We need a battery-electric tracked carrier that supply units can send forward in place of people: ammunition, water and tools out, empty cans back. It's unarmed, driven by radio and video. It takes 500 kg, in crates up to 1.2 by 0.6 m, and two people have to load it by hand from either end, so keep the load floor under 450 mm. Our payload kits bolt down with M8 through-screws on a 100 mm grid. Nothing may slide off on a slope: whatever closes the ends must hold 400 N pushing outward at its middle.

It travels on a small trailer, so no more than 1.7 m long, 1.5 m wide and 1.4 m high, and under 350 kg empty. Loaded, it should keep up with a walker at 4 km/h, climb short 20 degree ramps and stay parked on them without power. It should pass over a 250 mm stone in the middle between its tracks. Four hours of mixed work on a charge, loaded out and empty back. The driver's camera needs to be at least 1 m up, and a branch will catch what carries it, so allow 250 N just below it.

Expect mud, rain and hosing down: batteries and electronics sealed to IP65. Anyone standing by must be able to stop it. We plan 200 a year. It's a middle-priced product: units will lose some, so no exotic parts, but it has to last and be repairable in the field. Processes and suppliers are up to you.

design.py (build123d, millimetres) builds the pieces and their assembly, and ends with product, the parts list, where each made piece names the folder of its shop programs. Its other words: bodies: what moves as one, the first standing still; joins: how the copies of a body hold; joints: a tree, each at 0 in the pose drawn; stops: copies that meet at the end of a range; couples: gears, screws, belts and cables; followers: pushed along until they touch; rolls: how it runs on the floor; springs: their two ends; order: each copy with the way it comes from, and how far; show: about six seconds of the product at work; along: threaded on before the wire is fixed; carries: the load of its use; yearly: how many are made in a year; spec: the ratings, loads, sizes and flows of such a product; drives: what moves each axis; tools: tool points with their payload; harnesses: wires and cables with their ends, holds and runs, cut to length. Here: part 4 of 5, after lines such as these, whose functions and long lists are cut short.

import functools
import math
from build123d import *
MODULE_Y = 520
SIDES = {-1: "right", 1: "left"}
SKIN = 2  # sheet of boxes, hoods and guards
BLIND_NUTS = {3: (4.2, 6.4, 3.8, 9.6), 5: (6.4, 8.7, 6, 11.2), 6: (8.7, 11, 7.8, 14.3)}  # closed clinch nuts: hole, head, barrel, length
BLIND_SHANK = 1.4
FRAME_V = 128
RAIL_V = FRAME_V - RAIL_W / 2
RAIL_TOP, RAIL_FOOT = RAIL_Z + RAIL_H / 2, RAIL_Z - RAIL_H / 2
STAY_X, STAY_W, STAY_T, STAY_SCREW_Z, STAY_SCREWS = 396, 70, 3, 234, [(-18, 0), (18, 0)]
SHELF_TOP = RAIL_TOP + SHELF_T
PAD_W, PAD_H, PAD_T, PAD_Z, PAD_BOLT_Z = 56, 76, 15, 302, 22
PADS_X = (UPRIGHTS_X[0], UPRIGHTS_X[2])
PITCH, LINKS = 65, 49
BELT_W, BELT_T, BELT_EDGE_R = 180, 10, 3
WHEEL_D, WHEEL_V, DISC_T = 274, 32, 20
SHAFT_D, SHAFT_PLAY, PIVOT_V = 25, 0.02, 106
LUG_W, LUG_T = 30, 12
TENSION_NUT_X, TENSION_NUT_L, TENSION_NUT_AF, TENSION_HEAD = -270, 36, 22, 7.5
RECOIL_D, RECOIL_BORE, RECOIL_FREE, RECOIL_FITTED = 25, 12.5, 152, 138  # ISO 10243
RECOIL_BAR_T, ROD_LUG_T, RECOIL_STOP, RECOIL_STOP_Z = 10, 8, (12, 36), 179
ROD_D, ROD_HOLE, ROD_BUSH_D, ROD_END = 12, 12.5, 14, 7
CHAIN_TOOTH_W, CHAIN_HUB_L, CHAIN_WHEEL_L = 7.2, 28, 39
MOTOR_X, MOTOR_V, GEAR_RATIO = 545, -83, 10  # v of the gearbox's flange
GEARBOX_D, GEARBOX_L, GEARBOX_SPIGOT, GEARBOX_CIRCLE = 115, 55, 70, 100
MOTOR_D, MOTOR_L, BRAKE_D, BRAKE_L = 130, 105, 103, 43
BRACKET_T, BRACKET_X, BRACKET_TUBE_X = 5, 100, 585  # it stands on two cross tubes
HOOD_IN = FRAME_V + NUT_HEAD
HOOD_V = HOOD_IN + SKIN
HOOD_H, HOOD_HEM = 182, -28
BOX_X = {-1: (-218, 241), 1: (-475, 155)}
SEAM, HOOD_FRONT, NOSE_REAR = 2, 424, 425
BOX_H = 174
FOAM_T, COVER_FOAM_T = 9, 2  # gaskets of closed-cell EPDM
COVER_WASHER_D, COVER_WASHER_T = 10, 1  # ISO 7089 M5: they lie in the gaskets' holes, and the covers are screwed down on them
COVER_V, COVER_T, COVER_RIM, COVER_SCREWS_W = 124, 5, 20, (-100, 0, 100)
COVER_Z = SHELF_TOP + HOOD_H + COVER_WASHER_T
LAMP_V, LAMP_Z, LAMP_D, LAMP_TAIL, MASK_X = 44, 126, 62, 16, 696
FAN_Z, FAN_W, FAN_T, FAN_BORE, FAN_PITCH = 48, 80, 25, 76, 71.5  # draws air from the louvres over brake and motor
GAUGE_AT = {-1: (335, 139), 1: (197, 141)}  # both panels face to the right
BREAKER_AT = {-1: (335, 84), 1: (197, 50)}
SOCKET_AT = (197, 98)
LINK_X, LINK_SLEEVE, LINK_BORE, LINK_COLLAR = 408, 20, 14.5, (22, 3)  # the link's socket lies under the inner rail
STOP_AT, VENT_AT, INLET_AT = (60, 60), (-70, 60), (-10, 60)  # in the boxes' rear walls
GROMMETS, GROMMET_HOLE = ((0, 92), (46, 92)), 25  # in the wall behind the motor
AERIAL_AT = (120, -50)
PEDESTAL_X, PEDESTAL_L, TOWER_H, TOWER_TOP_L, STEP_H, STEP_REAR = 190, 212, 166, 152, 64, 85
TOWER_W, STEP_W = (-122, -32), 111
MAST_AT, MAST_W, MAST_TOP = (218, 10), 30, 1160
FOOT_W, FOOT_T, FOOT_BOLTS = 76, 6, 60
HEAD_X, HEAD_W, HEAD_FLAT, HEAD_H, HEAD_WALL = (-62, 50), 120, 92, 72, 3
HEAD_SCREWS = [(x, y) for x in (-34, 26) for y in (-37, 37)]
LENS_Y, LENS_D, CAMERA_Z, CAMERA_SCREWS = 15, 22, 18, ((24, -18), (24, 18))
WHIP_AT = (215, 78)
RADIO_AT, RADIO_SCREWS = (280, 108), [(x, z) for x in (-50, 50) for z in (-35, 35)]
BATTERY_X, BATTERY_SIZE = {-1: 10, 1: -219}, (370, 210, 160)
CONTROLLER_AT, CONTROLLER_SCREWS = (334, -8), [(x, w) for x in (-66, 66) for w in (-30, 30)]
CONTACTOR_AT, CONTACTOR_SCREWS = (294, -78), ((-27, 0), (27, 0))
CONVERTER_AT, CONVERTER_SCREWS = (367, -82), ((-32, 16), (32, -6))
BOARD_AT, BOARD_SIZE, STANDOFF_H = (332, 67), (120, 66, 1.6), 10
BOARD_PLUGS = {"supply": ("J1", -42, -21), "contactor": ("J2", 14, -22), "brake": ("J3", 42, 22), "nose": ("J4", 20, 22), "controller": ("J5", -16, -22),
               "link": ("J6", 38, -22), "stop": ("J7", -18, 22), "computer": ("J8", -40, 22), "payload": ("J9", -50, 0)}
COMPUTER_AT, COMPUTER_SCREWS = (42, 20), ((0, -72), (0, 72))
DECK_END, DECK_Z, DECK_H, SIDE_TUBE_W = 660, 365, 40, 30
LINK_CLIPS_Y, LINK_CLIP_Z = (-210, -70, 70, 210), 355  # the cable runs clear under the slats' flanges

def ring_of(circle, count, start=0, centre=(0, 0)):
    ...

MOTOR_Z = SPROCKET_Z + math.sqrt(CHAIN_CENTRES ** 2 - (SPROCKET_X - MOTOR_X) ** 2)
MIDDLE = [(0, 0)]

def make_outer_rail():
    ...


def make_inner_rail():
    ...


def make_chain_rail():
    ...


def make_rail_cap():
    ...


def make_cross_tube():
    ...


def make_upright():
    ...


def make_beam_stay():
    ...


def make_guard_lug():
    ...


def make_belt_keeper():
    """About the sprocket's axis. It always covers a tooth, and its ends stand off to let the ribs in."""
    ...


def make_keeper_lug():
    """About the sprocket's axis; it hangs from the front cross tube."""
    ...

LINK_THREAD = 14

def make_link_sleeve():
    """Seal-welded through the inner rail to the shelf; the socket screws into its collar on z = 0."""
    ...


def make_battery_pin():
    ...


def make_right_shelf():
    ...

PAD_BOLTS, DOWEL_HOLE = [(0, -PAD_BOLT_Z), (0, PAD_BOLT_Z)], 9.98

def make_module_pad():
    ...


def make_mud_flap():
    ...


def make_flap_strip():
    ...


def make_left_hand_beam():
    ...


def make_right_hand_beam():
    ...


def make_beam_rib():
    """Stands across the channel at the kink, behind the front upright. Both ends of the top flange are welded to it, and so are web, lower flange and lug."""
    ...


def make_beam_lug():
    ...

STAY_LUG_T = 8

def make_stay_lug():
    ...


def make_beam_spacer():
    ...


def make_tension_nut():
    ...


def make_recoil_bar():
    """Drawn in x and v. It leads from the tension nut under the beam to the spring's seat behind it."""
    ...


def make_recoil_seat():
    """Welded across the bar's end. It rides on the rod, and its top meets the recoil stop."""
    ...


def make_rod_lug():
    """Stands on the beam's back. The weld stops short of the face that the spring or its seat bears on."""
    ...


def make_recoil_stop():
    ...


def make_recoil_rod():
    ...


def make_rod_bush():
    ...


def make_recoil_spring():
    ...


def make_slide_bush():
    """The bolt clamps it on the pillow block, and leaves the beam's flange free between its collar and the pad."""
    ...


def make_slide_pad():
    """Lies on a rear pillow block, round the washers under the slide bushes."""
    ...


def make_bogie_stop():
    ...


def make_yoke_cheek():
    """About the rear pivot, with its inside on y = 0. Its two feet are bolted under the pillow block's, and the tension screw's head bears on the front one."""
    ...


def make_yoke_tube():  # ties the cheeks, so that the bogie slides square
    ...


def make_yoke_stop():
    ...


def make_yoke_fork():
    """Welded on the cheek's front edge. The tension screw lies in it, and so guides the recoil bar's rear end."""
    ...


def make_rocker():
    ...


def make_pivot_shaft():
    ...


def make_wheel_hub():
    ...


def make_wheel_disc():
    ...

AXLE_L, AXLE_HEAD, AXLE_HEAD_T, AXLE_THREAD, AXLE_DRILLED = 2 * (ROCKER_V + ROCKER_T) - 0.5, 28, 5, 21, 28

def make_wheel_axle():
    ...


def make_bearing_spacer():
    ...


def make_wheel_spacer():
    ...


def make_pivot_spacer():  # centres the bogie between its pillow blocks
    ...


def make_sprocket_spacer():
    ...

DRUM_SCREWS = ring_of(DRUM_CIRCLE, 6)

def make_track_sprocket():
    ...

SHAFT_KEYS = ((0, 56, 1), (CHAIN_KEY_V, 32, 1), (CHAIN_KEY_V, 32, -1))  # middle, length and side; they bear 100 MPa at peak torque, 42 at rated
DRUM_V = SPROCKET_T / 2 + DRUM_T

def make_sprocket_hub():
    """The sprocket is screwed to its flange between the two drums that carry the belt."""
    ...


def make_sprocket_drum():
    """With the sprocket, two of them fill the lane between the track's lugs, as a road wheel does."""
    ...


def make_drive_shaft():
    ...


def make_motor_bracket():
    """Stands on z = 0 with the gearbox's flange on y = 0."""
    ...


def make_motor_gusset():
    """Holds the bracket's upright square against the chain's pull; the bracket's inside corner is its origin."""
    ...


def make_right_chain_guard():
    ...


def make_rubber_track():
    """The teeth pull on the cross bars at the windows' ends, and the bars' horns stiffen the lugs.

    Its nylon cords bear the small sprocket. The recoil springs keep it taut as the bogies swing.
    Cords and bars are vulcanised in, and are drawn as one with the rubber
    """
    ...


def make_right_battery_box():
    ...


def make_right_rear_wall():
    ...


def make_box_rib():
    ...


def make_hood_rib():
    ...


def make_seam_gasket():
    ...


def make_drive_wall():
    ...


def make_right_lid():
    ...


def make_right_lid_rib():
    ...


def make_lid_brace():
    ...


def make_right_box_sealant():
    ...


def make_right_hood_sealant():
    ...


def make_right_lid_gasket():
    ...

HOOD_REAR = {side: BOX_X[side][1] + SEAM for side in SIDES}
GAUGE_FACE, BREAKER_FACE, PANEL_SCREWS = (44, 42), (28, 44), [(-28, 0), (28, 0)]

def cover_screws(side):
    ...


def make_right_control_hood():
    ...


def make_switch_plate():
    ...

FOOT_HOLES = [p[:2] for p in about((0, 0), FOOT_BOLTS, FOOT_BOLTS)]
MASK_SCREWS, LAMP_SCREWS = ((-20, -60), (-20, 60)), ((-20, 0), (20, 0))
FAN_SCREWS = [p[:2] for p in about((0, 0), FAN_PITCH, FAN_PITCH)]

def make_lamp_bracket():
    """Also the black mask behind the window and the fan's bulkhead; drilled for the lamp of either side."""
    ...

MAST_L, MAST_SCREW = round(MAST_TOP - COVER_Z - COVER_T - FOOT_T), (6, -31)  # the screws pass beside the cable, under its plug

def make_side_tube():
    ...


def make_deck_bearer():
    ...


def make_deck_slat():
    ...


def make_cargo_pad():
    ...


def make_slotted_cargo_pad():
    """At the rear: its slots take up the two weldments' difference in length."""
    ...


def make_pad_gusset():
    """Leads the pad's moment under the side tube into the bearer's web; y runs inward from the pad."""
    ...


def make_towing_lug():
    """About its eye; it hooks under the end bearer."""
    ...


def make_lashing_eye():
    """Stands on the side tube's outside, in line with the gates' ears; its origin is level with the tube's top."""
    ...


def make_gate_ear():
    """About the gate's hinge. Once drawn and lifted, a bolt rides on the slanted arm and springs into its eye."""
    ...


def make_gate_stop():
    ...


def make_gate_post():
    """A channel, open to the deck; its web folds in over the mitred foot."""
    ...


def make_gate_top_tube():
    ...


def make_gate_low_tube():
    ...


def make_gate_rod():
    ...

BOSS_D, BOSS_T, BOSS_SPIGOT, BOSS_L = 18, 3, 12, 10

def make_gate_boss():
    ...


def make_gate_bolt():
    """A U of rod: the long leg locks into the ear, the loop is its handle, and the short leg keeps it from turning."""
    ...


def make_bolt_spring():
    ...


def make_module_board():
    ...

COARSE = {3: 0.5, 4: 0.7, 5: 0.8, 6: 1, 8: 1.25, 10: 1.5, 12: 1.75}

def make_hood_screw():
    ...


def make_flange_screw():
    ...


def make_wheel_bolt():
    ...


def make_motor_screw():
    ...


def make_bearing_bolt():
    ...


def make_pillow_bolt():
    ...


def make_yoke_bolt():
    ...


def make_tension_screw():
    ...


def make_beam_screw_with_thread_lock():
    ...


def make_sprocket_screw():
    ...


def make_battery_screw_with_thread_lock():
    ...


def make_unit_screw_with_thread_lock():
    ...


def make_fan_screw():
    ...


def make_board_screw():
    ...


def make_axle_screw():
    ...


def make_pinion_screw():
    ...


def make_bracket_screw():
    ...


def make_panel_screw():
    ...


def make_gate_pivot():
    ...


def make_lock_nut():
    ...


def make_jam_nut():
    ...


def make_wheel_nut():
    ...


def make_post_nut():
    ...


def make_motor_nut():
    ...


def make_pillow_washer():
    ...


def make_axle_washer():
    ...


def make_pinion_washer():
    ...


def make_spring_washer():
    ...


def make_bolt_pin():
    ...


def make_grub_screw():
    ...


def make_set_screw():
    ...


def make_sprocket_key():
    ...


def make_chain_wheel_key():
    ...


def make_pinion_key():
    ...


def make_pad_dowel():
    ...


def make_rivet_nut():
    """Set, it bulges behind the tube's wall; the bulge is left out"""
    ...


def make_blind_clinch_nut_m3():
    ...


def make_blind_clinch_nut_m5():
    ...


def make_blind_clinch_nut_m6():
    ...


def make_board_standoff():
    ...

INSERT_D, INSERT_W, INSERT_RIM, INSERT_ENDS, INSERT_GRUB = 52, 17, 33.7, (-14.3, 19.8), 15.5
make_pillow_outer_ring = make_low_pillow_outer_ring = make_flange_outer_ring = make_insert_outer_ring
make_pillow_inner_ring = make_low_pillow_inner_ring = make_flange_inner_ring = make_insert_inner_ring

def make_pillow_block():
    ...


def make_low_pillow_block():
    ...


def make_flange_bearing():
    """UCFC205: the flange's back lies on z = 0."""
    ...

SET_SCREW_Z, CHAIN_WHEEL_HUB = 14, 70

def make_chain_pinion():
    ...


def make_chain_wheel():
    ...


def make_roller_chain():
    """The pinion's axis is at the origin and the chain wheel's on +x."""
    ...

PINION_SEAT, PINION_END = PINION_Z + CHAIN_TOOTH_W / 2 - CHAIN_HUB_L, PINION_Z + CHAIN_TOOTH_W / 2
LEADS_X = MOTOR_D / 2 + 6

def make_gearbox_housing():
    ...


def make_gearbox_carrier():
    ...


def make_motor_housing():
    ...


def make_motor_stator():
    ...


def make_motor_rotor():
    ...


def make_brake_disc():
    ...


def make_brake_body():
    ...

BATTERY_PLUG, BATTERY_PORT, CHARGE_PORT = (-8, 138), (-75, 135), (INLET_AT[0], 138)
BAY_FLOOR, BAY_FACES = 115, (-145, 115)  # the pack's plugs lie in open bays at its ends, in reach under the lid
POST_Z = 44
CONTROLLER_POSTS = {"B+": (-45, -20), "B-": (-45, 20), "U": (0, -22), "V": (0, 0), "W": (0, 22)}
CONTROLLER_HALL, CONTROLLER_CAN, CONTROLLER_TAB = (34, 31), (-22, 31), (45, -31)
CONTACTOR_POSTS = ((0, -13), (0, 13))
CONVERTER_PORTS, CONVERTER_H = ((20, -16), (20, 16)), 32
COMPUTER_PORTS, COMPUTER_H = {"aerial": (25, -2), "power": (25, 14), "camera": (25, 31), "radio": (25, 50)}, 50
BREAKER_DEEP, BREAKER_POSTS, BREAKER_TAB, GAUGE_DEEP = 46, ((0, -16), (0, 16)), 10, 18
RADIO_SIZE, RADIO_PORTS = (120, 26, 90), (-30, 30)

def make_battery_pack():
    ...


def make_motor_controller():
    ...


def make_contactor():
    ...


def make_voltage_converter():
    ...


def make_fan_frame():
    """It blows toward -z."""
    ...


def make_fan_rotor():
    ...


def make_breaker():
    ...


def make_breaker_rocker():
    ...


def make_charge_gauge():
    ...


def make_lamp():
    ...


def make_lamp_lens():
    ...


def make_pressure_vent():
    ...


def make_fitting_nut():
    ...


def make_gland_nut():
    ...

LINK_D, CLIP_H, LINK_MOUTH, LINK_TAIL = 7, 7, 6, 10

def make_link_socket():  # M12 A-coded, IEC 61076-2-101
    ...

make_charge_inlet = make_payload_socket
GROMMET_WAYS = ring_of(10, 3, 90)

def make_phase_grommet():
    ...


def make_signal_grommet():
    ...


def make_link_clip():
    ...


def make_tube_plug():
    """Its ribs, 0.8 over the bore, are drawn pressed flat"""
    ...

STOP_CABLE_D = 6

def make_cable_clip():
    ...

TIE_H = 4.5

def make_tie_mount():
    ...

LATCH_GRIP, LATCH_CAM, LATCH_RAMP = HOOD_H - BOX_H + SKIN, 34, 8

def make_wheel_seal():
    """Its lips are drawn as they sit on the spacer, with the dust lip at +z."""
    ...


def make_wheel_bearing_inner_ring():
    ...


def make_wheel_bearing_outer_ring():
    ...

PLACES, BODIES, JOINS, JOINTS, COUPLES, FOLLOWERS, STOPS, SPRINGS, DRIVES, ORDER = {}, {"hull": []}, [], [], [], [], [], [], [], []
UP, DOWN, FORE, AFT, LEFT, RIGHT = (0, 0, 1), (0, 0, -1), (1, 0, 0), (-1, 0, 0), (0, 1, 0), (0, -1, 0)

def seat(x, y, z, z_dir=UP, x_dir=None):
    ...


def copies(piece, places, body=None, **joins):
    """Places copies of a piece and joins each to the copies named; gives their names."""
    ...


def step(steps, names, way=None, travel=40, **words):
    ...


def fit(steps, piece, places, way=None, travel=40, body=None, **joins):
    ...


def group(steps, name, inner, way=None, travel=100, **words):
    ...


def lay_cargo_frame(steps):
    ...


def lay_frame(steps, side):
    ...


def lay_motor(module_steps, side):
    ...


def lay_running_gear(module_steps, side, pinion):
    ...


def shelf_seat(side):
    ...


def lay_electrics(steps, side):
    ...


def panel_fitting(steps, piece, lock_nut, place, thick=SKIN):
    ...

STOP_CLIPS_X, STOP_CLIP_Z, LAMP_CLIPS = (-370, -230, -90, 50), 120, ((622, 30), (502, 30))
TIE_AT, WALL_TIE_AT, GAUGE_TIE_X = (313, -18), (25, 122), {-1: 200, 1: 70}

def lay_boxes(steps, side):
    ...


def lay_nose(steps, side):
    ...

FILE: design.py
def lay_mast(steps):
    top, inner = COVER_Z + COVER_T, []

    def at(x, w, z=0, *ways):
        return seat(x, MODULE_Y + w, top + z, *ways)

    cover = fit(steps, "Left cover", at(HOOD_REAR[1], 0, -COVER_T))
    wrap = fit(steps, "Tower wrap", at(PEDESTAL_X, TOWER_W[0] + SKIN), UP, weld=cover)
    fit(steps, "Tower cheek", at(PEDESTAL_X, TOWER_W[0]), RIGHT, weld=cover + wrap)  # the pedestal is seal-welded all round
    cheek = fit(steps, "Radio cheek", at(PEDESTAL_X, TOWER_W[1] - SKIN), LEFT, weld=cover + wrap)
    wrap = fit(steps, "Step wrap", at(PEDESTAL_X, TOWER_W[1]), UP, weld=cover + cheek)
    fit(steps, "Step cheek", at(PEDESTAL_X, STEP_W - SKIN), LEFT, weld=cover + wrap)
    fit(steps, "Blind clinch nut M6", [at(MAST_AT[0] + x, MAST_AT[1] + w, -COVER_T, DOWN) for x, w in FOOT_HOLES], DOWN, 10, press=cover)
    fit(steps, "Mast grommet", at(*MAST_AT, -COVER_T, DOWN), DOWN, 15, press=cover)
    step(steps, copies("Radio", at(RADIO_AT[0], TOWER_W[1] - SKIN, RADIO_AT[1])), path=[[0, -20, 0], [0, 0, -170]])
    fit(steps, "Sealing screw", [at(RADIO_AT[0] + x, TOWER_W[1], RADIO_AT[1] + z, LEFT) for x, z in RADIO_SCREWS], LEFT, 15)
    foot = fit(inner, "Mast foot", at(*MAST_AT))
    fit(inner, "Mast", at(*MAST_AT, FOOT_T), UP, weld=foot)
    group(steps, "mast", inner, UP)
    fit(steps, "Hood screw", [at(MAST_AT[0] + x, MAST_AT[1] + w, FOOT_T) for x, w in FOOT_HOLES], UP)
    panel_fitting(steps, "Whip aerial", "Fitting nut", at(*WHIP_AT), COVER_T)
    head = at(*MAST_AT, FOOT_T + MAST_L)
    fit(steps, "Head base", head, UP)
    for way in (-1, 1):
        fit(steps, "Mast screw", head * seat(way * MAST_W / 2, *MAST_SCREW, (way, 0, 0)), (way, 0, 0))
    fit(steps, "Mast camera", head, UP, 60)
    fit(steps, "Panel screw", [head * seat(*spot, CAMERA_Z - 4, DOWN) for spot in CAMERA_SCREWS], DOWN)
    fit(steps, "Head cap", head * seat(0, 0, HEAD_H, DOWN), UP)
    fit(steps, "Head screw", [head * seat(*spot, HEAD_H / 2 - HEAD_WALL, DOWN) for spot in HEAD_SCREWS], DOWN, 50)


def lay_module(side):
    steps, name, at, rear = [], SIDES[side], shelf_seat(side), HOOD_REAR[side]
    lay_frame(steps, side)
    lay_running_gear(steps, side, lay_motor(steps, side))
    lay_electrics(steps, side)
    lay_boxes(steps, side)
    lay_nose(steps, side)
    group(ORDER, f"{name} module", steps, (0, side, 0))
    spots = [(x, -side * (FRAME_V + 2 * PAD_T), PAD_Z + z - SHELF_TOP, (0, -side, 0)) for x in PADS_X for _, z in PAD_BOLTS]
    fit(ORDER, "Pad washer", [at(*spot) for spot in spots], (0, -side, 0))
    fit(ORDER, "Pad bolt", [at(*spot) * Pos(0, 0, 2.5) for spot in spots], (0, -side, 0))
    fit(ORDER, f"{name.title()} cover gasket", at(rear, 0, HOOD_H + (COVER_WASHER_T - COVER_FOAM_T) / 2), UP)  # drawn free; the cover squeezes it by half
    fit(ORDER, "Cover washer", [at(rear + x, w, HOOD_H) for x, w in cover_screws(side)], UP)


def lay_covers():
    fit(ORDER, "Right cover", Pos(HOOD_REAR[-1], -MODULE_Y, COVER_Z), UP)
    steps = []
    lay_mast(steps)
    group(ORDER, "pedestal", steps, UP)
    for side in SIDES:
        fit(ORDER, "Cover screw", [Pos(HOOD_REAR[side] + x, side * MODULE_Y + w, COVER_Z + COVER_T) for x, w in cover_screws(side)], UP)


lay_cargo_frame(ORDER)
lay_module(-1)
lay_module(1)
lay_covers()


# Materials, finishes and bought units
SAND, BLACK, GREEN, ZINC = "#c8b88e paint", "#1e2023 paint", "#2c4a3e paint", "zinc steel"
S235, S355, SHEET_AL, BAR_AL = "mild steel S235", "structural steel S355", "aluminium 5052-H32", "aluminium 6061-T6"
MADE = {
    (S355, SAND): "Outer rail, Inner rail, Chain rail, Cross tube, Upright, Module pad, Beam lug, Beam spacer, Tension nut, Side tube, Deck bearer, Deck slat, Cargo pad, Towing lug, "
                  "Gate ear, Gate stop, Bogie stop, Slotted cargo pad, Pad gusset, Stay lug, Guard lug, Link sleeve, Battery pin, Recoil stop, "
                  "Recoil bar, Recoil seat, Rod lug, Beam rib, Left hand beam, Right hand beam, Lashing eye",  # the folded ones are of the forming grade, S355MC
    (S235, SAND): "Rail cap, Right shelf, Left shelf, Flap strip, Right chain guard, Left chain guard, Gate post, Gate top tube, "
                  "Gate low tube, Gate rod, Gate boss, Gate bolt, Beam stay, Belt keeper, Keeper lug",
    (S355, BLACK): "Rocker, Pivot shaft, Yoke cheek, Yoke tube, Yoke stop, Yoke fork",  # the folded cheek is S355MC too
    (S235, BLACK): "Motor bracket, Motor gusset, Lamp bracket",
    (S355, ZINC): "Bearing spacer, Wheel spacer, Sprocket spacer, Pivot spacer",
    ("phosphor bronze", "bronze"): "Slide bush",
    ("alloy steel 42CrMo4", ZINC): "Track sprocket",
    ("steel C45", ZINC): "Wheel axle, Drive shaft, Sprocket hub",
    (BAR_AL, "black anodised aluminium"): "Wheel hub, Sprocket drum",
    ("HDPE", "#33363c plastic"): "Wheel disc",
    ("UHMW-PE", "black plastic"): "Slide pad",
    ("rubber EPDM", "black rubber"): "Mud flap, Right cover gasket, Left cover gasket",
    ("foam", "black rubber"): "Seam gasket, Right lid gasket, Left lid gasket, Window tape, Sight tape",
    (SHEET_AL, SAND): "Right battery box, Left battery box, Right rear wall, Left rear wall, Box rib, Hood rib, Drive wall, Right lid, Left lid, Right control hood, Left control hood, "
                      "Switch plate, Right cover, Left cover, Right nose, Left nose, Louvre plate, Tower wrap, Tower cheek, Radio cheek, Step wrap, Step cheek, Mast foot",
    (BAR_AL, SAND): "Mast",
    ("aluminium 6063-T6", SAND): "Right lid rib, Left lid rib, Lid brace, Roof brace",
    ("PA12", SAND): "Head base, Head cap",
    ("PC", "clear"): "Window, Sight pane",
    ("stainless steel 304", "stainless steel"): "Bolt spring, Recoil rod",
    ("FR4", "green plastic"): "Module board",
}
PIECES = {name: {"folder": name.lower().replace(" ", "_"), "material": material, "finish": finish} for (material, finish), names in MADE.items() for name in names.split(", ")}


def thread(d, start, end, male=False, pitch=None):
    return {"male": male, "d": d, "pitch": pitch or COARSE[d], "from": list(start), "to": list(end)}


def tapped(d, spots, start, end, male=False, pitch=None):
    return [thread(d, (*spot, start), (*spot, end), male, pitch) for spot in spots]


for name, threads in {"Module pad": tapped(12, PAD_BOLTS, PAD_T, 0), "Beam lug": tapped(12, MIDDLE, LUG_T, 0), "Tension nut": tapped(12, MIDDLE, TENSION_NUT_L, 0),
                      "Wheel axle": tapped(10, MIDDLE, AXLE_L, AXLE_L - AXLE_THREAD), "Gate boss": tapped(8, MIDDLE, BOSS_L, -BOSS_T),
                      "Sprocket hub": tapped(8, DRUM_SCREWS, DRUM_V, WHEEL_V), "Guard lug": tapped(6, MIDDLE, LUG_T, 0), "Stay lug": tapped(6, STAY_SCREWS, STAY_LUG_T, 0),
                      "Link sleeve": tapped(16, MIDDLE, 0, LINK_THREAD, pitch=1.5)}.items():
    PIECES[name]["threads"] = threads


def buy(what, *parts):
    """A bought unit; each part is (piece, material, finish, grams), and its threads if it has any."""
    for name, material, finish, grams, *threads in parts:
        PIECES[name] = {"bought": what, "material": material, "finish": finish, "grams": grams, **({"threads": threads[0]} if threads else {})}


for name, size in {"Bearing bolt": "ISO4017 M10x30", "Pillow bolt": "ISO4017 M10x35", "Yoke bolt": "ISO4017 M10x45", "Pad bolt": "ISO4017 M12x30", "Tension screw": "ISO4017 M12x150",
                   "Beam screw with thread lock": "ISO4762 M12x16", "Sprocket screw": "ISO4762 M8x50", "Battery screw with thread lock": "ISO4762 M6x12",
                   "Unit screw with thread lock": "ISO4762 M5x10", "Pinion screw": "ISO7380 M6x16",
                   "Fan screw": "ISO4762 M4x8", "Board screw": "ISO4762 M3x6", "Axle screw": "ISO7380 M10x20", "Cover screw": "ISO7380 M5x12", "Bracket screw": "ISO7380 M5x8",
                   "Panel screw": "ISO7380 M3x10", "Head screw": "TAPPING 2.9x9.5", "Mast screw": "TAPPING 2.9x13", "Lock nut": "ISO7040 M10", "Jam nut": "ISO4035 M12",
                   "Pillow washer": "ISO7089 M10", "Pad washer": "ISO7089 M12", "Spring washer": "ISO7089 M8", "Grub screw": "ISO4026 M6x5", "Set screw": "ISO4026 M6x12",
                   "Pad dowel": "ISO2338 10x24", "Cover washer": "ISO7089 M5"}.items():
    PIECES[name] = {"bought": size}
# Every screw in metal that has no serrated flange, lock nut or jam nut goes in with medium thread lock.
PIECES["Beam screw with thread lock"]["finish"] = "black zinc steel"
for name, d, length, finish, grams in (("Hood screw", 6, 16, ZINC, 7), ("Flange screw", 6, 20, ZINC, 8),
                                       ("Wheel bolt", 6, 75, "black zinc steel", 19), ("Motor screw", 8, 20, ZINC, 16)):
    buy(f"serrated hex flange bolt M{d} x {length}, class 8.8, DIN 6921", (name, "steel, class 8.8", finish, grams, tapped(d, MIDDLE, -max(2, length - 30), -length, True)))
for d, grams in ((3, 0.8), (5, 1.6), (6, 3.6)):
    buy(f"blind self-clinching nut M{d}, closed end, for sheet from 1.4", (f"Blind clinch nut M{d}", ZINC, ZINC, grams, tapped(d, MIDDLE, -BLIND_SHANK, BLIND_NUTS[d][3] - 2)))
buy("flange lock nut M6 with nylon insert, class 8, DIN 6926", ("Wheel nut", "steel, class 8", "black zinc steel", 3.8, tapped(6, MIDDLE, 0, 8)))
buy("serrated flange nut M6, class 8, DIN 6923", ("Post nut", "steel, class 8", ZINC, 3.3, tapped(6, MIDDLE, 0, 6)))
buy("self-sealing button head screw M5 x 8", ("Sealing screw", "stainless steel 304", "stainless steel", 2, tapped(5, MIDDLE, 0, -8, True)))
buy("serrated flange nut M8, class 8, DIN 6923", ("Motor nut", "steel, class 8", ZINC, 7.5, tapped(8, MIDDLE, 0, 8)))
buy("shoulder screw ISO 7379 10 x 10, M8, with thread lock", ("Gate pivot", "stainless steel 304", "stainless steel", 20, tapped(8, MIDDLE, -10, -23, True)))
buy("low-head shoulder screw 8 x 4, M6, with thread lock", ("Lid pivot", "stainless steel 304", "stainless steel", 6, tapped(6, MIDDLE, -4, -10, True)))
buy("blind rivet nut M6, reduced head, sheet 0.5-3, steel", ("Rivet nut", ZINC, ZINC, 3.4, tapped(6, MIDDLE, -7.4, -13.9)))
buy(f"endless moulded rubber track {BELT_W} x {PITCH} x {LINKS}, ribbed, with nylon cords and steel cross bars, 4 kN working pull", ("Rubber track", "rubber NR", "black rubber", 12500))
buy(f"die spring ISO 10243, heavy load, {RECOIL_D} x {RECOIL_BORE}, 47.8 N/mm, {RECOIL_FREE} mm free, epoxy coated", ("Recoil spring", "spring steel", BLACK, 235))
buy(f"dry-running polymer plain bush {ROD_D} x {ROD_BUSH_D} x {RECOIL_BAR_T}, ISO 3547 sizes", ("Rod bush", "PA6-GF30", "black plastic", 0.6))
buy("large washer ISO 7093 M10", ("Axle washer", ZINC, ZINC, 12))
buy("mudguard washer 6.4 x 30 x 1.5", ("Pinion washer", ZINC, ZINC, 8))
buy("sealed deep groove ball bearing 6004-2RS, 20 x 42 x 12", ("Wheel bearing inner ring", "bearing steel 100Cr6", "bright steel", 20), ("Wheel bearing outer ring", "bearing steel 100Cr6", "bright steel", 49))
buy("radial shaft seal DIN 3760 AS 25 x 42 x 7, NBR, with dust lip", ("Wheel seal", "rubber NBR", "black rubber", 9))
buy("spring pin ISO 8752 3 x 16", ("Bolt pin", "stainless spring steel 301", "stainless steel", 0.6))
for name, length in (("Sprocket key", SHAFT_KEYS[0][1]), ("Chain wheel key", SHAFT_KEYS[1][1]), ("Pinion key", CHAIN_HUB_L)):
    buy(f"feather key 8 x 7, {length} long, square ends, DIN 6885 B", (name, "steel C45", "bright steel", round(0.44 * length)))
buy("hexagon standoff M3 x 10, male and female", ("Board standoff", ZINC, ZINC, 2, tapped(3, MIDDLE, 0, -4, True) + tapped(3, MIDDLE, STANDOFF_H, STANDOFF_H - 6)))
GRUB_THREAD = [thread(6, (INSERT_RIM / 2, 0, INSERT_GRUB), (SHAFT_D / 2, 0, INSERT_GRUB))]
for what, kind, housing, grams in (("pillow block ball bearing UCP205 with triple-lip seals", "Pillow", "Pillow block", 610),
                                   ("low pillow block ball bearing UCLP205, sealed on both sides (2RS) with triple-lip seals", "Low pillow", "Low pillow block", 580),
                                   ("round flanged ball bearing unit UCFC205 with triple-lip seals", "Flange", "Flange bearing", 780)):
    buy(what, (housing, "cast iron", GREEN, grams), (f"{kind} outer ring", "bearing steel 100Cr6", "blackened steel", 105),
        (f"{kind} inner ring", "bearing steel 100Cr6", "bright steel", 86, GRUB_THREAD))
buy("roller chain 08B-1, simplex, 68 pitches", ("Roller chain", "steel", "grey steel", 600))
buy("sprocket 08B-1, 15 teeth, bore 25, keyway 8", ("Chain pinion", "steel C45", "steel", 300))
buy("sprocket 08B-1, 25 teeth, bore 25, two keyways 8", ("Chain wheel", "steel C45", "steel", 1020, [thread(6, (0, -CHAIN_WHEEL_HUB / 2, SET_SCREW_Z), (0, -SHAFT_D / 2, SET_SCREW_Z))]))
buy("brushless motor 48 V 1.5 kW at 3000 rpm, 4500 rpm at most, IP65, with Hall sensors and encoder, planetary gearbox 10:1 and spring-applied brake 8 N m 24 V with release screws",
    ("Gearbox housing", "steel", "black paint", 2200, tapped(8, ring_of(GEARBOX_CIRCLE, 4, 45), 0, -18)), ("Gearbox carrier", "steel", "bright steel", 1230, tapped(6, MIDDLE, PINION_END - 0.3, PINION_END - 17)),
    ("Motor housing", "aluminium", "black paint", 1250), ("Motor stator", "electrical steel and copper", "copper", 3100), ("Motor rotor", "steel", "bright steel", 1600),
    ("Brake body", "steel", ZINC, 1360), ("Brake disc", "steel", "blackened steel", 140))
buy("axial fan 80 x 80 x 25, 24 V 5 W, 110 m3/h, IP68, with M4 inserts", ("Fan frame", "PA6-GF30", "black plastic", 75, tapped(4, FAN_SCREWS, 0, 5)), ("Fan rotor", "PA6-GF30", "black plastic", 25))
buy("LiFePO4 battery pack 51.2 V 40 Ah with management board, protection, thermistor, 60 A fuse, and a charge port with 15 A fuse that is dead without a charger",
    ("Battery pack", "aluminium", "#30343a paint", 17000))
buy("brushless motor controller 48 V 100 A peak with field weakening, CAN, cooled through its base", ("Motor controller", "aluminium", "aluminium", 650))
buy("sealed contactor 100 A 72 V DC with precharge resistor, coil 24 V 3 W", ("Contactor", "PA6-GF30", "black plastic", 190))
buy("DC-DC converter 36-60 V to 24 V 10 A, isolated, with constant-current limit", ("Voltage converter", "aluminium", "aluminium", 300))
buy("fanless computer 24 V 35 W with CAN, GNSS receiver, inertial sensor and two PoE ports, cooled through its base", ("Computer", "aluminium", "black anodised aluminium", 850))
buy("main switch and circuit breaker 40 A 80 V DC with 6 A auxiliary pole, sealed rocker", ("Breaker", "PA6-GF30", "#625c50 plastic", 140, tapped(3, PANEL_SCREWS, 0, 10)), ("Breaker rocker", "PA6", "black plastic", 2))
buy("battery charge gauge, panel mount, 12 V", ("Charge gauge", "PC", "#3c3c40 plastic", 45, tapped(3, PANEL_SCREWS, 0, 10)))
buy("LED driving lamp 24 V 10 W, 62 mm, IP67", ("Lamp", "aluminium", "aluminium", 120, tapped(5, LAMP_SCREWS, 0, 10)), ("Lamp lens", "glass", "#8d9096 plastic", 20))
buy("mesh radio modem, PoE 8 W, with SMA port for an outside aerial", ("Radio", "aluminium", "black anodised aluminium", 380, [thread(5, (x, 0, z), (x, -10, z)) for x, z in RADIO_SCREWS]))
buy("day and thermal camera module, PoE 5 W, IP67", ("Mast camera", "aluminium", "black anodised aluminium", 220, tapped(3, CAMERA_SCREWS, CAMERA_Z, CAMERA_Z + 8)))
buy("whip antenna 200 mm, M12 bulkhead, SMA", ("Whip aerial", "glass fibre", "black plastic", 70, tapped(12, MIDDLE, 0, -14, True, 1.5)))
buy("GNSS antenna, M12 bulkhead, with lead", ("Positioning aerial", "ASA", "#d8d2bc plastic", 50, tapped(12, MIDDLE, 0, -12, True, 1.5)))
buy("membrane pressure vent M12 x 1.5", ("Pressure vent", "PA6", "black plastic", 2, tapped(12, MIDDLE, 0, -10, True, 1.5)))
buy("panel lock nut M12 x 1.5", ("Fitting nut", "stainless steel 304", "stainless steel", 4, tapped(12, MIDDLE, 0, 4, pitch=1.5)))
buy("panel lock nut M16 x 1.5", ("Gland nut", "PA6", "black plastic", 1.3, tapped(16, MIDDLE, 0, 5, pitch=1.5)))
buy("panel socket M12 A-coded, 8 poles 2 A, IP67, front mounting M16 x 1.5, with leads", ("Link socket", "brass", "nickel", 21, tapped(16, MIDDLE, 0, -LINK_TAIL, True, 1.5)))
buy("sealed charging inlet, 2 poles 16 A 60 V, M16, with cap and leads", ("Charge inlet", "PA6", "black plastic", 14, tapped(16, MIDDLE, 0, -14, True, 1.5)))
buy("sealed panel socket, 4 poles 5 A, M16, with cap and leads", ("Payload socket", "PA6", "#3f4fae plastic", 14, tapped(16, MIDDLE, 0, -14, True, 1.5)))
buy("slit EPDM sealing grommet for three 6.5 mm cables, 25 mm hole, 2 mm panel", ("Phase grommet", "rubber", "black rubber", 3.8))
buy("slit EPDM sealing grommet for three 5.4 to 6 mm cables, 25 mm hole, 2 mm panel", ("Signal grommet", "rubber", "black rubber", 4))
buy("EPDM sealing grommet for a 5.5 mm cable, 18 mm hole, 5 mm panel", ("Mast grommet", "rubber", "black rubber", 3.2))
buy("push-in cable clip for 7 mm cable, 6.5 mm hole", ("Link clip", "PA6", "black plastic", 2))
buy("ribbed end plug for tube 22 x 2", ("Tube plug", "HDPE", "black plastic", 1.7))
buy("self-adhesive cable tie mount 19 x 19", ("Tie mount", "PA6", "black plastic", 1))
buy("self-adhesive cable clip for 6 mm cable", ("Cable clip", "PA6", "black plastic", 1.5))
buy("sealed emergency stop mushroom button, 22 mm, latching, two NC contacts 24 V 6 A", ("Stop button", "PA6", "black plastic", 14, tapped(22, MIDDLE, -0.5, -15, True, 1.5)), ("Stop button head", "PA6", "red plastic", 14),
    ("Stop button nut", "PA6", "grey plastic", 4, tapped(22, MIDDLE, 0, 6, pitch=1.5)), ("Stop contacts", "PA6", "grey plastic", 28))
for name, grams in (("Right box sealant", 55), ("Left box sealant", 73), ("Right hood sealant", 24), ("Left hood sealant", 34)):
    buy(f"polyurethane sealant from the cartridge, a bead of {grams} g", (name, "rubber", "black rubber", grams))
buy("EPDM sealing washer 19 x 23 x 1", ("Latch seal", "rubber", "black rubber", 0.15))
buy("quarter-turn cam latch 19 x 10, ramped cam 34, slotted", ("Latch barrel", "zinc die-cast", "chrome", 14, tapped(19, MIDDLE, 0, 0.2 - LATCH_GRIP, True, 1)), ("Latch cam", "zinc die-cast", ZINC, 19),
    ("Latch nut", ZINC, ZINC, 3.2, tapped(19, MIDDLE, 0, 3, pitch=1)))


# Wiring. Each module has its own rails:
#   51.2 V, 35 A (the controller slows the climb to stay under 40): pack with 60 A fuse > 40 A breaker > contactor > motor controller; harness "power", 10 mm2, good for 40 A
#   51.2 V, 3.5 A: the breaker's 6 A pole > converter; harness "converter"
#   58.4 V, 12 A: charger > inlet in the box's rear wall > the pack's fused charge port; harness "charge". A charge takes 3.5 hours, with the lid shut
#   24 V, 6.1 A: converter, limited to 10 A > module board J1; harness "supply". Fuses: 5 A for coils, lamp and fan (3 A), 4 A for the computer (2 A), 2 A for the payload (1 A)
#   3.3 V, 60 mA: made on the board
# Motor: phases U, V, W from its controller ("phase"); Hall sensors and encoder to the controller ("encoder"); orders over CAN, J5 ("controller").
# Contactor coil: Q1, J2. Brake, on when without current: Q2, J3. Lamp: Q3, J4. Fan, on with the breaker: J4 ("nose"). Charge gauge: the pack's own port ("gauge").
# Stop button: J7 on the left. Contact A feeds both contactors and enables both controllers, contact B feeds both brakes; "link" takes them to the right, J6.
# Computer: J8 on the left. Camera and radio: its two PoE ports. Payload socket: J9 on the left.
# The modules part at the link's M12 plugs. Motor, brake and nose leads come finished: their lugs and plugs pass the drive wall before its slit grommets go in.
HARNESSES = []
CRIMPED_LAST = {"fitted_in_place": True}  # the terminal goes on once the cable is through its seal
BUS = [("GND", "2", "2", "black", 0.1), ("CAN_H", "3", "3", "yellow", 0.05), ("CAN_L", "4", "4", "green", 0.05)]
LINK_CORES = [(net, str(k), str(k), colour, amps) for k, (net, colour, amps) in enumerate(
    (("STOP_A", "white", 0.15), ("STOP_B", "blue", 1.05), ("GND", "black", 0.6), ("CAN_H", "yellow", 0.05), ("CAN_L", "green", 0.05), ("GND", "brown", 0.6)), 1)]
FREE_LENGTHS = {"right power": [215, 175, 115, 66], "left power": [305, 390, 81, 66], "right charge": [120], "left charge": [145], "right link": [210], "left link": [310],
                "right converter": [130, 100], "left converter": [270, 100], "right gauge": [90, 175], "left gauge": [180, 165], "right encoder": [180], "left encoder": [140],
                "right brake": [195, 145], "left brake": [205], "right nose": [105, 125, 320, 95, 75], "left nose": [105, 125, 250, 95, 75],
                "stop": [125, 145, 145, 145, 320], "computer": [285], "payload": [250], "positioning": [145], "whip": [265], "radio": [340], "camera": [810],
                "link": [205, 141, 141, 141, 205]}
for name in SIDES.values():
    FREE_LENGTHS |= {f"{name} supply": [125, 90], f"{name} coil": [80, 100], f"{name} controller": [70], **{f"{name} phase {phase}": [150] for phase in "UVW"}}


def end(on, by, at, out, row=None, **words):
    return {"on": on, "by": by, "at": at, "out": list(out), **({"row": list(row)} if row else {}), **words}


def harness(name, after, ends, runs, holds=None, cover=None, **conductors):
    lengths = iter(FREE_LENGTHS.get(name, ()))
    runs = [[item for stop in run[:-1] for item in ((stop, next(lengths, 0)) if isinstance(stop, str) else (stop,))] + run[-1:] for run in runs]
    HARNESSES.append({"name": name, "after": after, "ends": ends, "holds": holds or {}, "runs": [{"via": run, "cover": cover} if cover else run for run in runs], **conductors})


def lead(name, after, start, finish, way, cores=(), size=None, cover=None, holds=None, **cable):
    """From one unit to another: single wires of that size, or a cable."""
    if cable:
        conductors = {"cables": [{**cable, "from": "a", "to": "b", **({"cores": [list(core) for core in cores]} if cores else {})}]}
    else:
        conductors = {"wires": [[net, f"a.{a}", f"b.{b}", f"{size} {colour}", amps] for net, a, b, colour, amps in cores]}
    harness(name, after, {"a": start, "b": finish}, [["a", *way, "b"]], holds, cover, **conductors)


def pair(plus, minus, amps):
    return [(plus, "1", "1", "red", amps), (minus, "2", "2", "black", amps)]


def plug(side, name, **words):
    return {"board": f"Module board-{1 + (side > 0)}", "ref": BOARD_PLUGS[name][0], **words}


def tied(mount, at, along):
    return {"tie": {"tie": f"Tie mount-{mount}", "at": at, "along": list(along)}}


def shelf_point(side):
    return lambda x, w, z, unit=(0, 0): [unit[0] + x, side * MODULE_Y + unit[1] + w, SHELF_TOP + z]


def link_point(side, over):
    return [LINK_X, side * (MODULE_Y - RAIL_V), RAIL_FOOT - LINK_COLLAR[1] + over]

def wire_module(side):
    name, n, at, left = SIDES[side], 1 + (side > 0), shelf_point(side), side > 0
    pack, breaker, contactor, controller, converter, motor = [f"{piece}-{n}" for piece in ("Battery pack", "Breaker", "Contactor", "Motor controller", "Voltage converter", "Motor housing")]
    board, hood, front, (x, z), axis = f"Board screw-{6 * n}", f"@{name} hood", BATTERY_X[side] + BAY_FACES[1], BREAKER_AT[side], MOTOR_Z - SHELF_TOP

    def over(socket_name, high):
        return at(*BOARD_PLUGS[socket_name][1:], high, BOARD_AT)

    def post(pole, out):
        return end(controller, "ring M6", at(*CONTROLLER_POSTS[pole], POST_Z, CONTROLLER_AT), out, UP)

    def grommet(k, way, hand=side):
        (v, z), (across, up) = GROMMETS[k], GROMMET_WAYS[way]
        return [at(HOOD_FRONT + x, side * v + hand * across, z + (-up if k else up)) for x in (6, -1, -8)]

    ports = [end(converter, "Mini-Fit 2x1", at(*port, CONVERTER_H, CONVERTER_AT), UP, LEFT, keyed="the inlet's housing is black, the outlet's white") for port in CONVERTER_PORTS]
    lead(f"{name} supply", board, ports[1], plug(side, "supply"), [at(378, -62, 62), at(322, -52, 54), "tie", at(301, 25, 60)], pair("VIN", "GND", 6.1), "AWG16", "twisted",
         tied(3 * n - 2, at(-3, 0, POST_Z + TIE_H - 1.2, TIE_AT), LEFT))
    lead(f"{name} coil", board, end(contactor, "lead", at(22, 0, 25, CONTACTOR_AT), FORE, LEFT, pitch=3), plug(side, "contactor"),
         [at(326, -66, 28), at(319, -50, 44), "tie", at(324, 24, 52), over("contactor", 46)], pair("STOP_A", "COIL", 0.13), "0.5 mm2", "twisted",
         tied(3 * n - 2, at(3, 0, POST_Z + TIE_H - 2, TIE_AT), LEFT))
    lead(f"{name} controller", board, end(controller, "Micro-Fit 2x2", at(*CONTROLLER_CAN, POST_Z - 4, CONTROLLER_AT), UP, FORE), plug(side, "controller", keyed="too short for J8"),
         [at(314, 31, 66)], [("STOP_A", "1", "1", "red", 0.02), *BUS], "0.5 mm2", "twisted")
    studs = [at(x, BREAKER_DEEP - HOOD_IN, z + side * up) for _, up in BREAKER_POSTS]
    ends = {"pack": end(pack, "SB50", at(front, *BATTERY_PLUG), FORE, LEFT), "line": end(breaker, "ring M6", studs[1], AFT, LEFT),
            "load": end(breaker, "ring M6", studs[0], FORE if left else AFT, LEFT), "plus": post("B+", AFT), "minus": post("B-", AFT),
            **{key: end(contactor, "ring M6", at(*spot, POST_Z, CONTACTOR_AT), AFT, UP) for key, spot in zip(("in", "out"), CONTACTOR_POSTS)}}
    harness(f"{name} power", pack, ends, [["pack", at(x - 55, -60, 90), "line"], ["pack", "minus"], ["load", *[at(262, -92, 76)] * (not left), "in"], ["out", at(260, -47, 47), "plus"]],
            wires=[[net, a, b, f"10 mm2 silicone {colour}", 35] for net, a, b, colour in (
                ("PACK", "pack.1", "line.1", "red"), ("0V", "pack.2", "minus.1", "black"), ("SWITCHED", "load.1", "in.1", "red"), ("DRIVE", "out.1", "plus.1", "red"))])
    lead(f"{name} charge", pack, end(f"Charge inlet-{n}", "lead", at(BOX_X[side][0] + 14, *INLET_AT), FORE, LEFT, pitch=5),
         end(pack, "XT60", at(BATTERY_X[side] + BAY_FACES[0], *CHARGE_PORT), AFT, LEFT), [at(BOX_X[side][0] + 30, INLET_AT[0], 110)], pair("CHARGE", "CHARGE_0V", 12), "2.5 mm2 silicone")
    lead(f"{name} link", board, end(f"Link socket-{n}", "lead", link_point(side, LINK_TAIL), UP, FORE, pitch=1.9), plug(side, "link"),
         [at(LINK_X, -side * RAIL_V, 30), *[at(LINK_X, -70, 62), at(400, 10, 72)] * left, over("link", 62)], LINK_CORES, "0.5 mm2", "twisted")
    ends = {"inlet": ports[0], "pole": end(breaker, "spade 4.8", at(x - BREAKER_TAB, BREAKER_DEEP + 4 - HOOD_IN, z), LEFT),
            "return": end(controller, "spade 4.8", at(*CONTROLLER_TAB, POST_Z + 4, CONTROLLER_AT), UP)}
    harness(f"{name} converter", hood, ends, [["inlet", at(380, -75, 82), at(x + 10, -48, z + 6), "pole"], ["inlet", at(392, -62, 80), "return"]],
            wires=[["AUX", "pole.1", "inlet.1", "0.75 mm2 red", 3.5], ["0V", "return.1", "inlet.2", "0.75 mm2 black", 3.5]])
    lead(f"{name} gauge", pack, end(pack, "Micro-Fit 2x2", at(front, *BATTERY_PORT), FORE, LEFT),
         end(f"Charge gauge-{n}", "Micro-Fit 2x2", at(GAUGE_AT[side][0], GAUGE_DEEP - HOOD_IN, GAUGE_AT[side][1]), LEFT, FORE),
         ["tie", at(x - 35, -72, 138)], [("12V", "1", "1", "red", 0.05), *BUS],
         holds=tied(2 * n + 1, at(GAUGE_TIE_X[side], TIE_H + 2.6 - HOOD_IN, BATTERY_PORT[1]), FORE), kind="4x0.25 twisted pair cable", d=4.8)
    phases = {"U": (-8, 1, "yellow"), "V": (0, 0, "green"), "W": (8, 2, "blue")}
    for phase, (w, way, colour) in phases.items():
        lead(f"{name} phase {phase}", hood, end(motor, "lead", at(MOTOR_X - LEADS_X, w, axis), AFT), post(phase, FORE), grommet(0, way, 1),
             [(phase, "1", "1", colour, 38)], "10 mm2 silicone")
    signals = zip(("5V", "SIGNAL_0V", "HALL_U", "HALL_V", "HALL_W", "ENCODER_A", "ENCODER_B", "WINDING_NTC"), ("red", "black", "yellow", "green", "blue", "white", "brown", "grey"))
    lead(f"{name} encoder", hood, end(motor, "lead", at(MOTOR_X - LEADS_X, side * 28, axis), AFT), end(controller, "Micro-Fit 2x4", at(*CONTROLLER_HALL, POST_Z - 4, CONTROLLER_AT), UP, FORE),
         grommet(1, 1), [(net, str(k + 1), str(k + 1), colour, 0.05) for k, (net, colour) in enumerate(signals)], kind="8x0.14 screened cable", d=5.4)
    lead(f"{name} brake", hood, end(f"Brake body-{n}", "lead", at(MOTOR_X - BRAKE_D / 2, side * 100, axis), AFT), plug(side, "brake"),
         grommet(1, 2) + [at(404, -30, 115), "tie"] * (not left) + [over("brake", 60)], pair("STOP_B", "BRAKE", 1.05),
         holds=None if left else tied(2, at(HOOD_FRONT - SKIN - TIE_H - 3, *WALL_TIE_AT), LEFT), kind="2x0.75 cable", d=5.6)
    clips = {f"clip{k}": {"by": f"Cable clip-{2 * n - 1 + k}", "at": at(x, side * v, BRACKET_T + CLIP_H), "along": list(AFT)} for k, (x, v) in enumerate(LAMP_CLIPS)}
    ends = {"board": plug(side, "nose"), "strip": {"by": "strip", "at": at(MASK_X - 14, side * 76, 60), "along": list(UP)},
            "lamp": end(f"Lamp-{n}", "lead", at(MASK_X - LAMP_TAIL, side * LAMP_V, LAMP_Z), AFT, LEFT, pitch=2.5),
            "fan": end(f"Fan frame-{n}", "lead", at(MASK_X - SKIN - 2.5, side * 28, FAN_Z + FAN_W / 2), UP, LEFT, pitch=2.5)}
    cores = (("+24V_AUX", "lamp.1", "red", 0.42), ("LAMP", "lamp.2", "blue", 0.42), ("+24V_AUX", "fan.1", "brown", 0.2), ("GND", "fan.2", "black", 0.2))
    harness(f"{name} nose", hood, ends, [["strip", at(660, side * 50, 20), *clips, at(462, side * 38, 50), *grommet(1, 0), over("nose", 60), "board"], ["strip", "lamp"], ["strip", "fan"]], clips,
            cables=[{"kind": "4x0.5 cable", "d": STOP_CABLE_D, "from": "board", "to": "strip", "cores": [[net, str(k), str(k), colour, amps] for k, (net, _, colour, amps) in enumerate(cores, 1)]}],
            wires=[[net, f"strip.{k}", to, f"0.5 mm2 {colour}", amps] for k, (net, to, colour, amps) in enumerate(cores, 1)])


def wire_left_extras():
    at, top, box = shelf_point(1), COVER_Z + COVER_T - SHELF_TOP, "@left box"

    def port(name, by):
        return end("Computer-1", by, at(*COMPUTER_PORTS[name], COMPUTER_H, COMPUTER_AT), UP, FORE, **({"keyed": "either port serves"} if by == "RJ45" else {}))

    def radio(k, by):
        return end("Radio-1", by, at(RADIO_AT[0] + RADIO_PORTS[k], TOWER_W[1] - SKIN - RADIO_SIZE[1] / 2, top + RADIO_AT[1] - RADIO_SIZE[2] / 2), DOWN, FORE)

    clips = {f"clip{k}": {"by": f"Cable clip-{k + 5}", "at": at(x, HOOD_IN - CLIP_H, STOP_CLIP_Z), "along": list(FORE)} for k, x in enumerate(STOP_CLIPS_X)}
    lead("stop", box, end("Stop contacts-1", "lead", at(BOX_X[1][0] + 30, STOP_AT[0], STOP_AT[1] + 18), UP), plug(1, "stop", keyed="single row"), [*clips, at(150, 100, 115), at(290, 92, 80)],
         [("+24V_AUX", "1", "1", "red", 0.3), ("+24V_AUX", "2", "2", "brown", 2.5), ("STOP_A", "3", "3", "white", 0.3), ("STOP_B", "4", "4", "blue", 2.5)],
         holds=clips, kind="4x0.5 cable", d=STOP_CABLE_D)
    lead("computer", "Board screw-12", port("power", "Micro-Fit 2x2"), plug(1, "computer", keyed="labelled"), [at(85, 42, 86), at(255, 85, 70)],
         pair("+24V_PC", "GND", 2) + BUS[1:], "0.75 mm2", "twisted")
    lead("payload", "@left hood", end("Payload socket-1", "lead", at(SOCKET_AT[0], 14 - HOOD_V, SOCKET_AT[1]), LEFT, FORE, pitch=2.5), plug(1, "payload"),
         [at(215, -40, 102), at(270, 55, 75)], pair("+24V_PAY", "GND", 1) + BUS[1:], "0.5 mm2", "twisted")
    lead("positioning", box, end("Positioning aerial-1", "lead", at(*AERIAL_AT, BOX_H - 12), DOWN), port("aerial", "SMA"), [], kind="coax RG174", d=2.8)
    lead("whip", "Whip aerial-1", radio(1, "SMA"), end("Whip aerial-1", "SMA", at(*WHIP_AT, top - 14), DOWN), [at(300, -32, 150), at(232, 62, 128)], kind="coax RG316", d=2.5)
    lead("radio", "@pedestal", radio(0, "RJ45"), port("radio", "RJ45"), [at(215, -20, 135), at(85, 68, 125)], kind="Cat6", d=5.5, amps=0.2)
    lead("camera", "Mast screw-2", end("Mast camera-1", "RJ45", at(*MAST_AT, top + FOOT_T + MAST_L + CAMERA_Z), DOWN, FORE), port("camera", "RJ45") | CRIMPED_LAST | {"after": "@pedestal"},
         [*[at(*MAST_AT, top + z) for z in (MAST_L - 40, 10, -15)], at(175, 20, 142), at(85, 48, 120)], kind="Cat6", d=5.5, amps=0.12)
    clips = {f"clip{k}": {"by": f"Link clip-{k + 1}", "at": [PADS_X[1] - DECK_H / 2 - CLIP_H, y, LINK_CLIP_Z], "along": list(LEFT)} for k, y in enumerate(LINK_CLIPS_Y)}
    ends = [end(f"Link socket-{n}", "M12 8", link_point(side, -LINK_MOUTH), DOWN, FORE, exit=[0, -side, 0]) for n, side in enumerate(SIDES, 1)]
    lead("link", "Pad bolt-8", *ends, [[415, -320, 315], *clips, [415, 320, 315]], LINK_CORES, holds=clips, kind="6x0.5 screened twisted pair cable", d=LINK_D)  # all under the deck


wire_module(-1)
wire_module(1)
wire_left_extras()


def placed(name, piece):
    return [place * piece for place in PLACES[name]]


if __name__ == "__main__":
    assembly = Compound(children=[
        *placed("Side tube", make_side_tube()),  # Side tube
        *placed("Deck bearer", make_deck_bearer()),  # Deck bearer
        *placed("Cargo pad", make_cargo_pad()),  # Cargo pad
        *placed("Slotted cargo pad", make_slotted_cargo_pad()),  # Slotted cargo pad
        *placed("Pad gusset", make_pad_gusset()),  # Pad gusset
        *placed("Gate ear", make_gate_ear()),  # Gate ear
        *placed("Gate stop", make_gate_stop()),  # Gate stop
        *placed("Lashing eye", make_lashing_eye()),  # Lashing eye
        *placed("Towing lug", make_towing_lug()),  # Towing lug
        *placed("Deck slat", make_deck_slat()),  # Deck slat
        *placed("Link clip", make_link_clip()),  # Link clip
        *placed("Gate post", make_gate_post()),  # Gate post
        *placed("Gate low tube", make_gate_low_tube()),  # Gate low tube
        *placed("Gate boss", make_gate_boss()),  # Gate boss
        *placed("Gate top tube", make_gate_top_tube()),  # Gate top tube
        *placed("Gate rod", make_gate_rod()),  # Gate rod
        *placed("Tube plug", make_tube_plug()),  # Tube plug
        *placed("Post nut", make_post_nut()),  # Post nut
        *placed("Gate pivot", make_gate_pivot()),  # Gate pivot
        *placed("Bolt spring", make_bolt_spring()),  # Bolt spring
        *placed("Spring washer", make_spring_washer()),  # Spring washer
        *placed("Gate bolt", make_gate_bolt()),  # Gate bolt
        *placed("Bolt pin", make_bolt_pin()),  # Bolt pin
        *placed("Outer rail", make_outer_rail()),  # Outer rail
        *placed("Cross tube", make_cross_tube()),  # Cross tube
        *placed("Inner rail", make_inner_rail()),  # Inner rail
        *placed("Chain rail", make_chain_rail()),  # Chain rail
        *placed("Rail cap", make_rail_cap()),  # Rail cap
        *placed("Upright", make_upright()),  # Upright
        *placed("Keeper lug", make_keeper_lug()),  # Keeper lug
        *placed("Belt keeper", make_belt_keeper()),  # Belt keeper
        *placed("Beam stay", make_beam_stay()),  # Beam stay
        *placed("Guard lug", make_guard_lug()),  # Guard lug
        *placed("Module pad", make_module_pad()),  # Module pad
        *placed("Right shelf", make_right_shelf()),  # Right shelf
        *placed("Battery pin", make_battery_pin()),  # Battery pin
        *placed("Link sleeve", make_link_sleeve()),  # Link sleeve
        *placed("Link socket", make_link_socket()),  # Link socket
        *placed("Blind clinch nut M6", make_blind_clinch_nut_m6()),  # Blind clinch nut M6
        *placed("Blind clinch nut M5", make_blind_clinch_nut_m5()),  # Blind clinch nut M5
        *placed("Blind clinch nut M3", make_blind_clinch_nut_m3()),  # Blind clinch nut M3
        *placed("Pad dowel", make_pad_dowel()),  # Pad dowel
        *placed("Rivet nut", make_rivet_nut()),  # Rivet nut
        *placed("Mud flap", make_mud_flap()),  # Mud flap
        *placed("Flap strip", make_flap_strip()),  # Flap strip
        *placed("Flange screw", make_flange_screw()),  # Flange screw
        *placed("Motor bracket", make_motor_bracket()),  # Motor bracket
        *placed("Motor gusset", make_motor_gusset()),  # Motor gusset
        *placed("Cable clip", make_cable_clip()),  # Cable clip
        *placed("Motor stator", make_motor_stator()),  # Motor stator
        *placed("Gearbox carrier", make_gearbox_carrier()),  # Gearbox carrier
        *placed("Motor rotor", make_motor_rotor()),  # Motor rotor
        *placed("Gearbox housing", make_gearbox_housing()),  # Gearbox housing
        *placed("Motor housing", make_motor_housing()),  # Motor housing
        *placed("Brake body", make_brake_body()),  # Brake body
        *placed("Brake disc", make_brake_disc()),  # Brake disc
        *placed("Motor screw", make_motor_screw()),  # Motor screw
        *placed("Pinion key", make_pinion_key()),  # Pinion key
        *placed("Chain pinion", make_chain_pinion()),  # Chain pinion
        *placed("Pinion washer", make_pinion_washer()),  # Pinion washer
        *placed("Pinion screw", make_pinion_screw()),  # Pinion screw
        *placed("Hood screw", make_hood_screw()),  # Hood screw
        *placed("Motor nut", make_motor_nut()),  # Motor nut
        *placed("Left hand beam", make_left_hand_beam()),  # Left hand beam
        *placed("Bogie stop", make_bogie_stop()),  # Bogie stop
        *placed("Beam spacer", make_beam_spacer()),  # Beam spacer
        *placed("Beam rib", make_beam_rib()),  # Beam rib
        *placed("Beam lug", make_beam_lug()),  # Beam lug
        *placed("Stay lug", make_stay_lug()),  # Stay lug
        *placed("Rod lug", make_rod_lug()),  # Rod lug
        *placed("Recoil stop", make_recoil_stop()),  # Recoil stop
        *placed("Recoil bar", make_recoil_bar()),  # Recoil bar
        *placed("Recoil seat", make_recoil_seat()),  # Recoil seat
        *placed("Rod bush", make_rod_bush()),  # Rod bush
        *placed("Recoil spring", make_recoil_spring()),  # Recoil spring
        *placed("Recoil rod", make_recoil_rod()),  # Recoil rod
        *placed("Tension nut", make_tension_nut()),  # Tension nut
        *placed("Right hand beam", make_right_hand_beam()),  # Right hand beam
        *placed("Sprocket hub", make_sprocket_hub()),  # Sprocket hub
        *placed("Track sprocket", make_track_sprocket()),  # Track sprocket
        *placed("Sprocket drum", make_sprocket_drum()),  # Sprocket drum
        *placed("Sprocket screw", make_sprocket_screw()),  # Sprocket screw
        *placed("Sprocket spacer", make_sprocket_spacer()),  # Sprocket spacer
        *placed("Drive shaft", make_drive_shaft()),  # Drive shaft
        *placed("Sprocket key", make_sprocket_key()),  # Sprocket key
        *placed("Flange bearing", make_flange_bearing()),  # Flange bearing
        *placed("Flange outer ring", make_flange_outer_ring()),  # Flange outer ring
        *placed("Flange inner ring", make_flange_inner_ring()),  # Flange inner ring
        *placed("Grub screw", make_grub_screw()),  # Grub screw
        *placed("Bearing bolt", make_bearing_bolt()),  # Bearing bolt
        *placed("Lock nut", make_lock_nut()),  # Lock nut
        *placed("Chain wheel key", make_chain_wheel_key()),  # Chain wheel key
        *placed("Chain wheel", make_chain_wheel()),  # Chain wheel
        *placed("Set screw", make_set_screw()),  # Set screw
        *placed("Pivot shaft", make_pivot_shaft()),  # Pivot shaft
        *placed("Rocker", make_rocker()),  # Rocker
        *placed("Wheel hub", make_wheel_hub()),  # Wheel hub
        *placed("Wheel bearing outer ring", make_wheel_bearing_outer_ring()),  # Wheel bearing outer ring
        *placed("Wheel bearing inner ring", make_wheel_bearing_inner_ring()),  # Wheel bearing inner ring
        *placed("Wheel seal", make_wheel_seal()),  # Wheel seal
        *placed("Wheel disc", make_wheel_disc()),  # Wheel disc
        *placed("Bearing spacer", make_bearing_spacer()),  # Bearing spacer
        *placed("Wheel bolt", make_wheel_bolt()),  # Wheel bolt
        *placed("Wheel nut", make_wheel_nut()),  # Wheel nut
        *placed("Wheel spacer", make_wheel_spacer()),  # Wheel spacer
        *placed("Wheel axle", make_wheel_axle()),  # Wheel axle
        *placed("Axle washer", make_axle_washer()),  # Axle washer
        *placed("Axle screw", make_axle_screw()),  # Axle screw
        *placed("Pivot spacer", make_pivot_spacer()),  # Pivot spacer
        *placed("Pillow block", make_pillow_block()),  # Pillow block
        *placed("Pillow outer ring", make_pillow_outer_ring()),  # Pillow outer ring
        *placed("Pillow inner ring", make_pillow_inner_ring()),  # Pillow inner ring
        *placed("Pillow bolt", make_pillow_bolt()),  # Pillow bolt
        *placed("Pillow washer", make_pillow_washer()),  # Pillow washer
        *placed("Yoke tube", make_yoke_tube()),  # Yoke tube
        *placed("Yoke cheek", make_yoke_cheek()),  # Yoke cheek
        *placed("Yoke stop", make_yoke_stop()),  # Yoke stop
        *placed("Yoke fork", make_yoke_fork()),  # Yoke fork
        *placed("Low pillow block", make_low_pillow_block()),  # Low pillow block
        *placed("Low pillow outer ring", make_low_pillow_outer_ring()),  # Low pillow outer ring
        *placed("Low pillow inner ring", make_low_pillow_inner_ring()),  # Low pillow inner ring
        *placed("Slide pad", make_slide_pad()),  # Slide pad
        *placed("Slide bush", make_slide_bush()),  # Slide bush
        *placed("Yoke bolt", make_yoke_bolt()),  # Yoke bolt
        *placed("Tension screw", make_tension_screw()),  # Tension screw
        *placed("Jam nut", make_jam_nut()),  # Jam nut
        *placed("Rubber track", make_rubber_track()),  # Rubber track
        *placed("Beam screw with thread lock", make_beam_screw_with_thread_lock()),  # Beam screw with thread lock
        *placed("Roller chain", make_roller_chain()),  # Roller chain
        *placed("Right chain guard", make_right_chain_guard()),  # Right chain guard
        *placed("Motor controller", make_motor_controller()),  # Motor controller
        *placed("Unit screw with thread lock", make_unit_screw_with_thread_lock()),  # Unit screw with thread lock
        *placed("Contactor", make_contactor()),  # Contactor
        *placed("Voltage converter", make_voltage_converter()),  # Voltage converter
        *placed("Tie mount", make_tie_mount()),  # Tie mount
        *placed("Board standoff", make_board_standoff()),  # Board standoff
        *placed("Module board", make_module_board()),  # Module board
        *placed("Board screw", make_board_screw()),  # Board screw
        *placed("Lamp bracket", make_lamp_bracket()),  # Lamp bracket
        *placed("Lamp", make_lamp()),  # Lamp
        *placed("Lamp lens", make_lamp_lens()),  # Lamp lens
        *placed("Bracket screw", make_bracket_screw()),  # Bracket screw
        *placed("Fan frame", make_fan_frame()),  # Fan frame
        *placed("Fan rotor", make_fan_rotor()),  # Fan rotor
        *placed("Fan screw", make_fan_screw()),  # Fan screw
        *placed("Right control hood", make_right_control_hood()),  # Right control hood
        *placed("Hood rib", make_hood_rib()),  # Hood rib
        *placed("Drive wall", make_drive_wall()),  # Drive wall
        *placed("Switch plate", make_switch_plate()),  # Switch plate
        *placed("Phase grommet", make_phase_grommet()),  # Phase grommet
        *placed("Signal grommet", make_signal_grommet()),  # Signal grommet
        *placed("Seam gasket", make_seam_gasket()),  # Seam gasket
        *placed("Charge gauge", make_charge_gauge()),  # Charge gauge
        *placed("Panel screw", make_panel_screw()),  # Panel screw
        *placed("Breaker", make_breaker()),  # Breaker
        *placed("Breaker rocker", make_breaker_rocker()),  # Breaker rocker
        *placed("Gland nut", make_gland_nut()),  # Gland nut
        *placed("Right hood sealant", make_right_hood_sealant()),  # Right hood sealant
        *placed("Right battery box", make_right_battery_box()),  # Right battery box
        *placed("Right rear wall", make_right_rear_wall()),  # Right rear wall
        *placed("Box rib", make_box_rib()),  # Box rib
        *placed("Pressure vent", make_pressure_vent()),  # Pressure vent
        *placed("Fitting nut", make_fitting_nut()),  # Fitting nut
        *placed("Charge inlet", make_charge_inlet()),  # Charge inlet
        *placed("Right lid gasket", make_right_lid_gasket()),  # Right lid gasket
        *placed("Right box sealant", make_right_box_sealant()),  # Right box sealant
        *placed("Battery pack", make_battery_pack()),  # Battery pack
        *placed("Battery screw with thread lock", make_battery_screw_with_thread_lock()),  # Battery screw with thread lock
        *placed("Right lid", make_right_lid()),  # Right lid
        *placed("Right lid rib", make_right_lid_rib()),  # Right lid rib
        *placed("Lid brace", make_lid_brace()),  # Lid brace
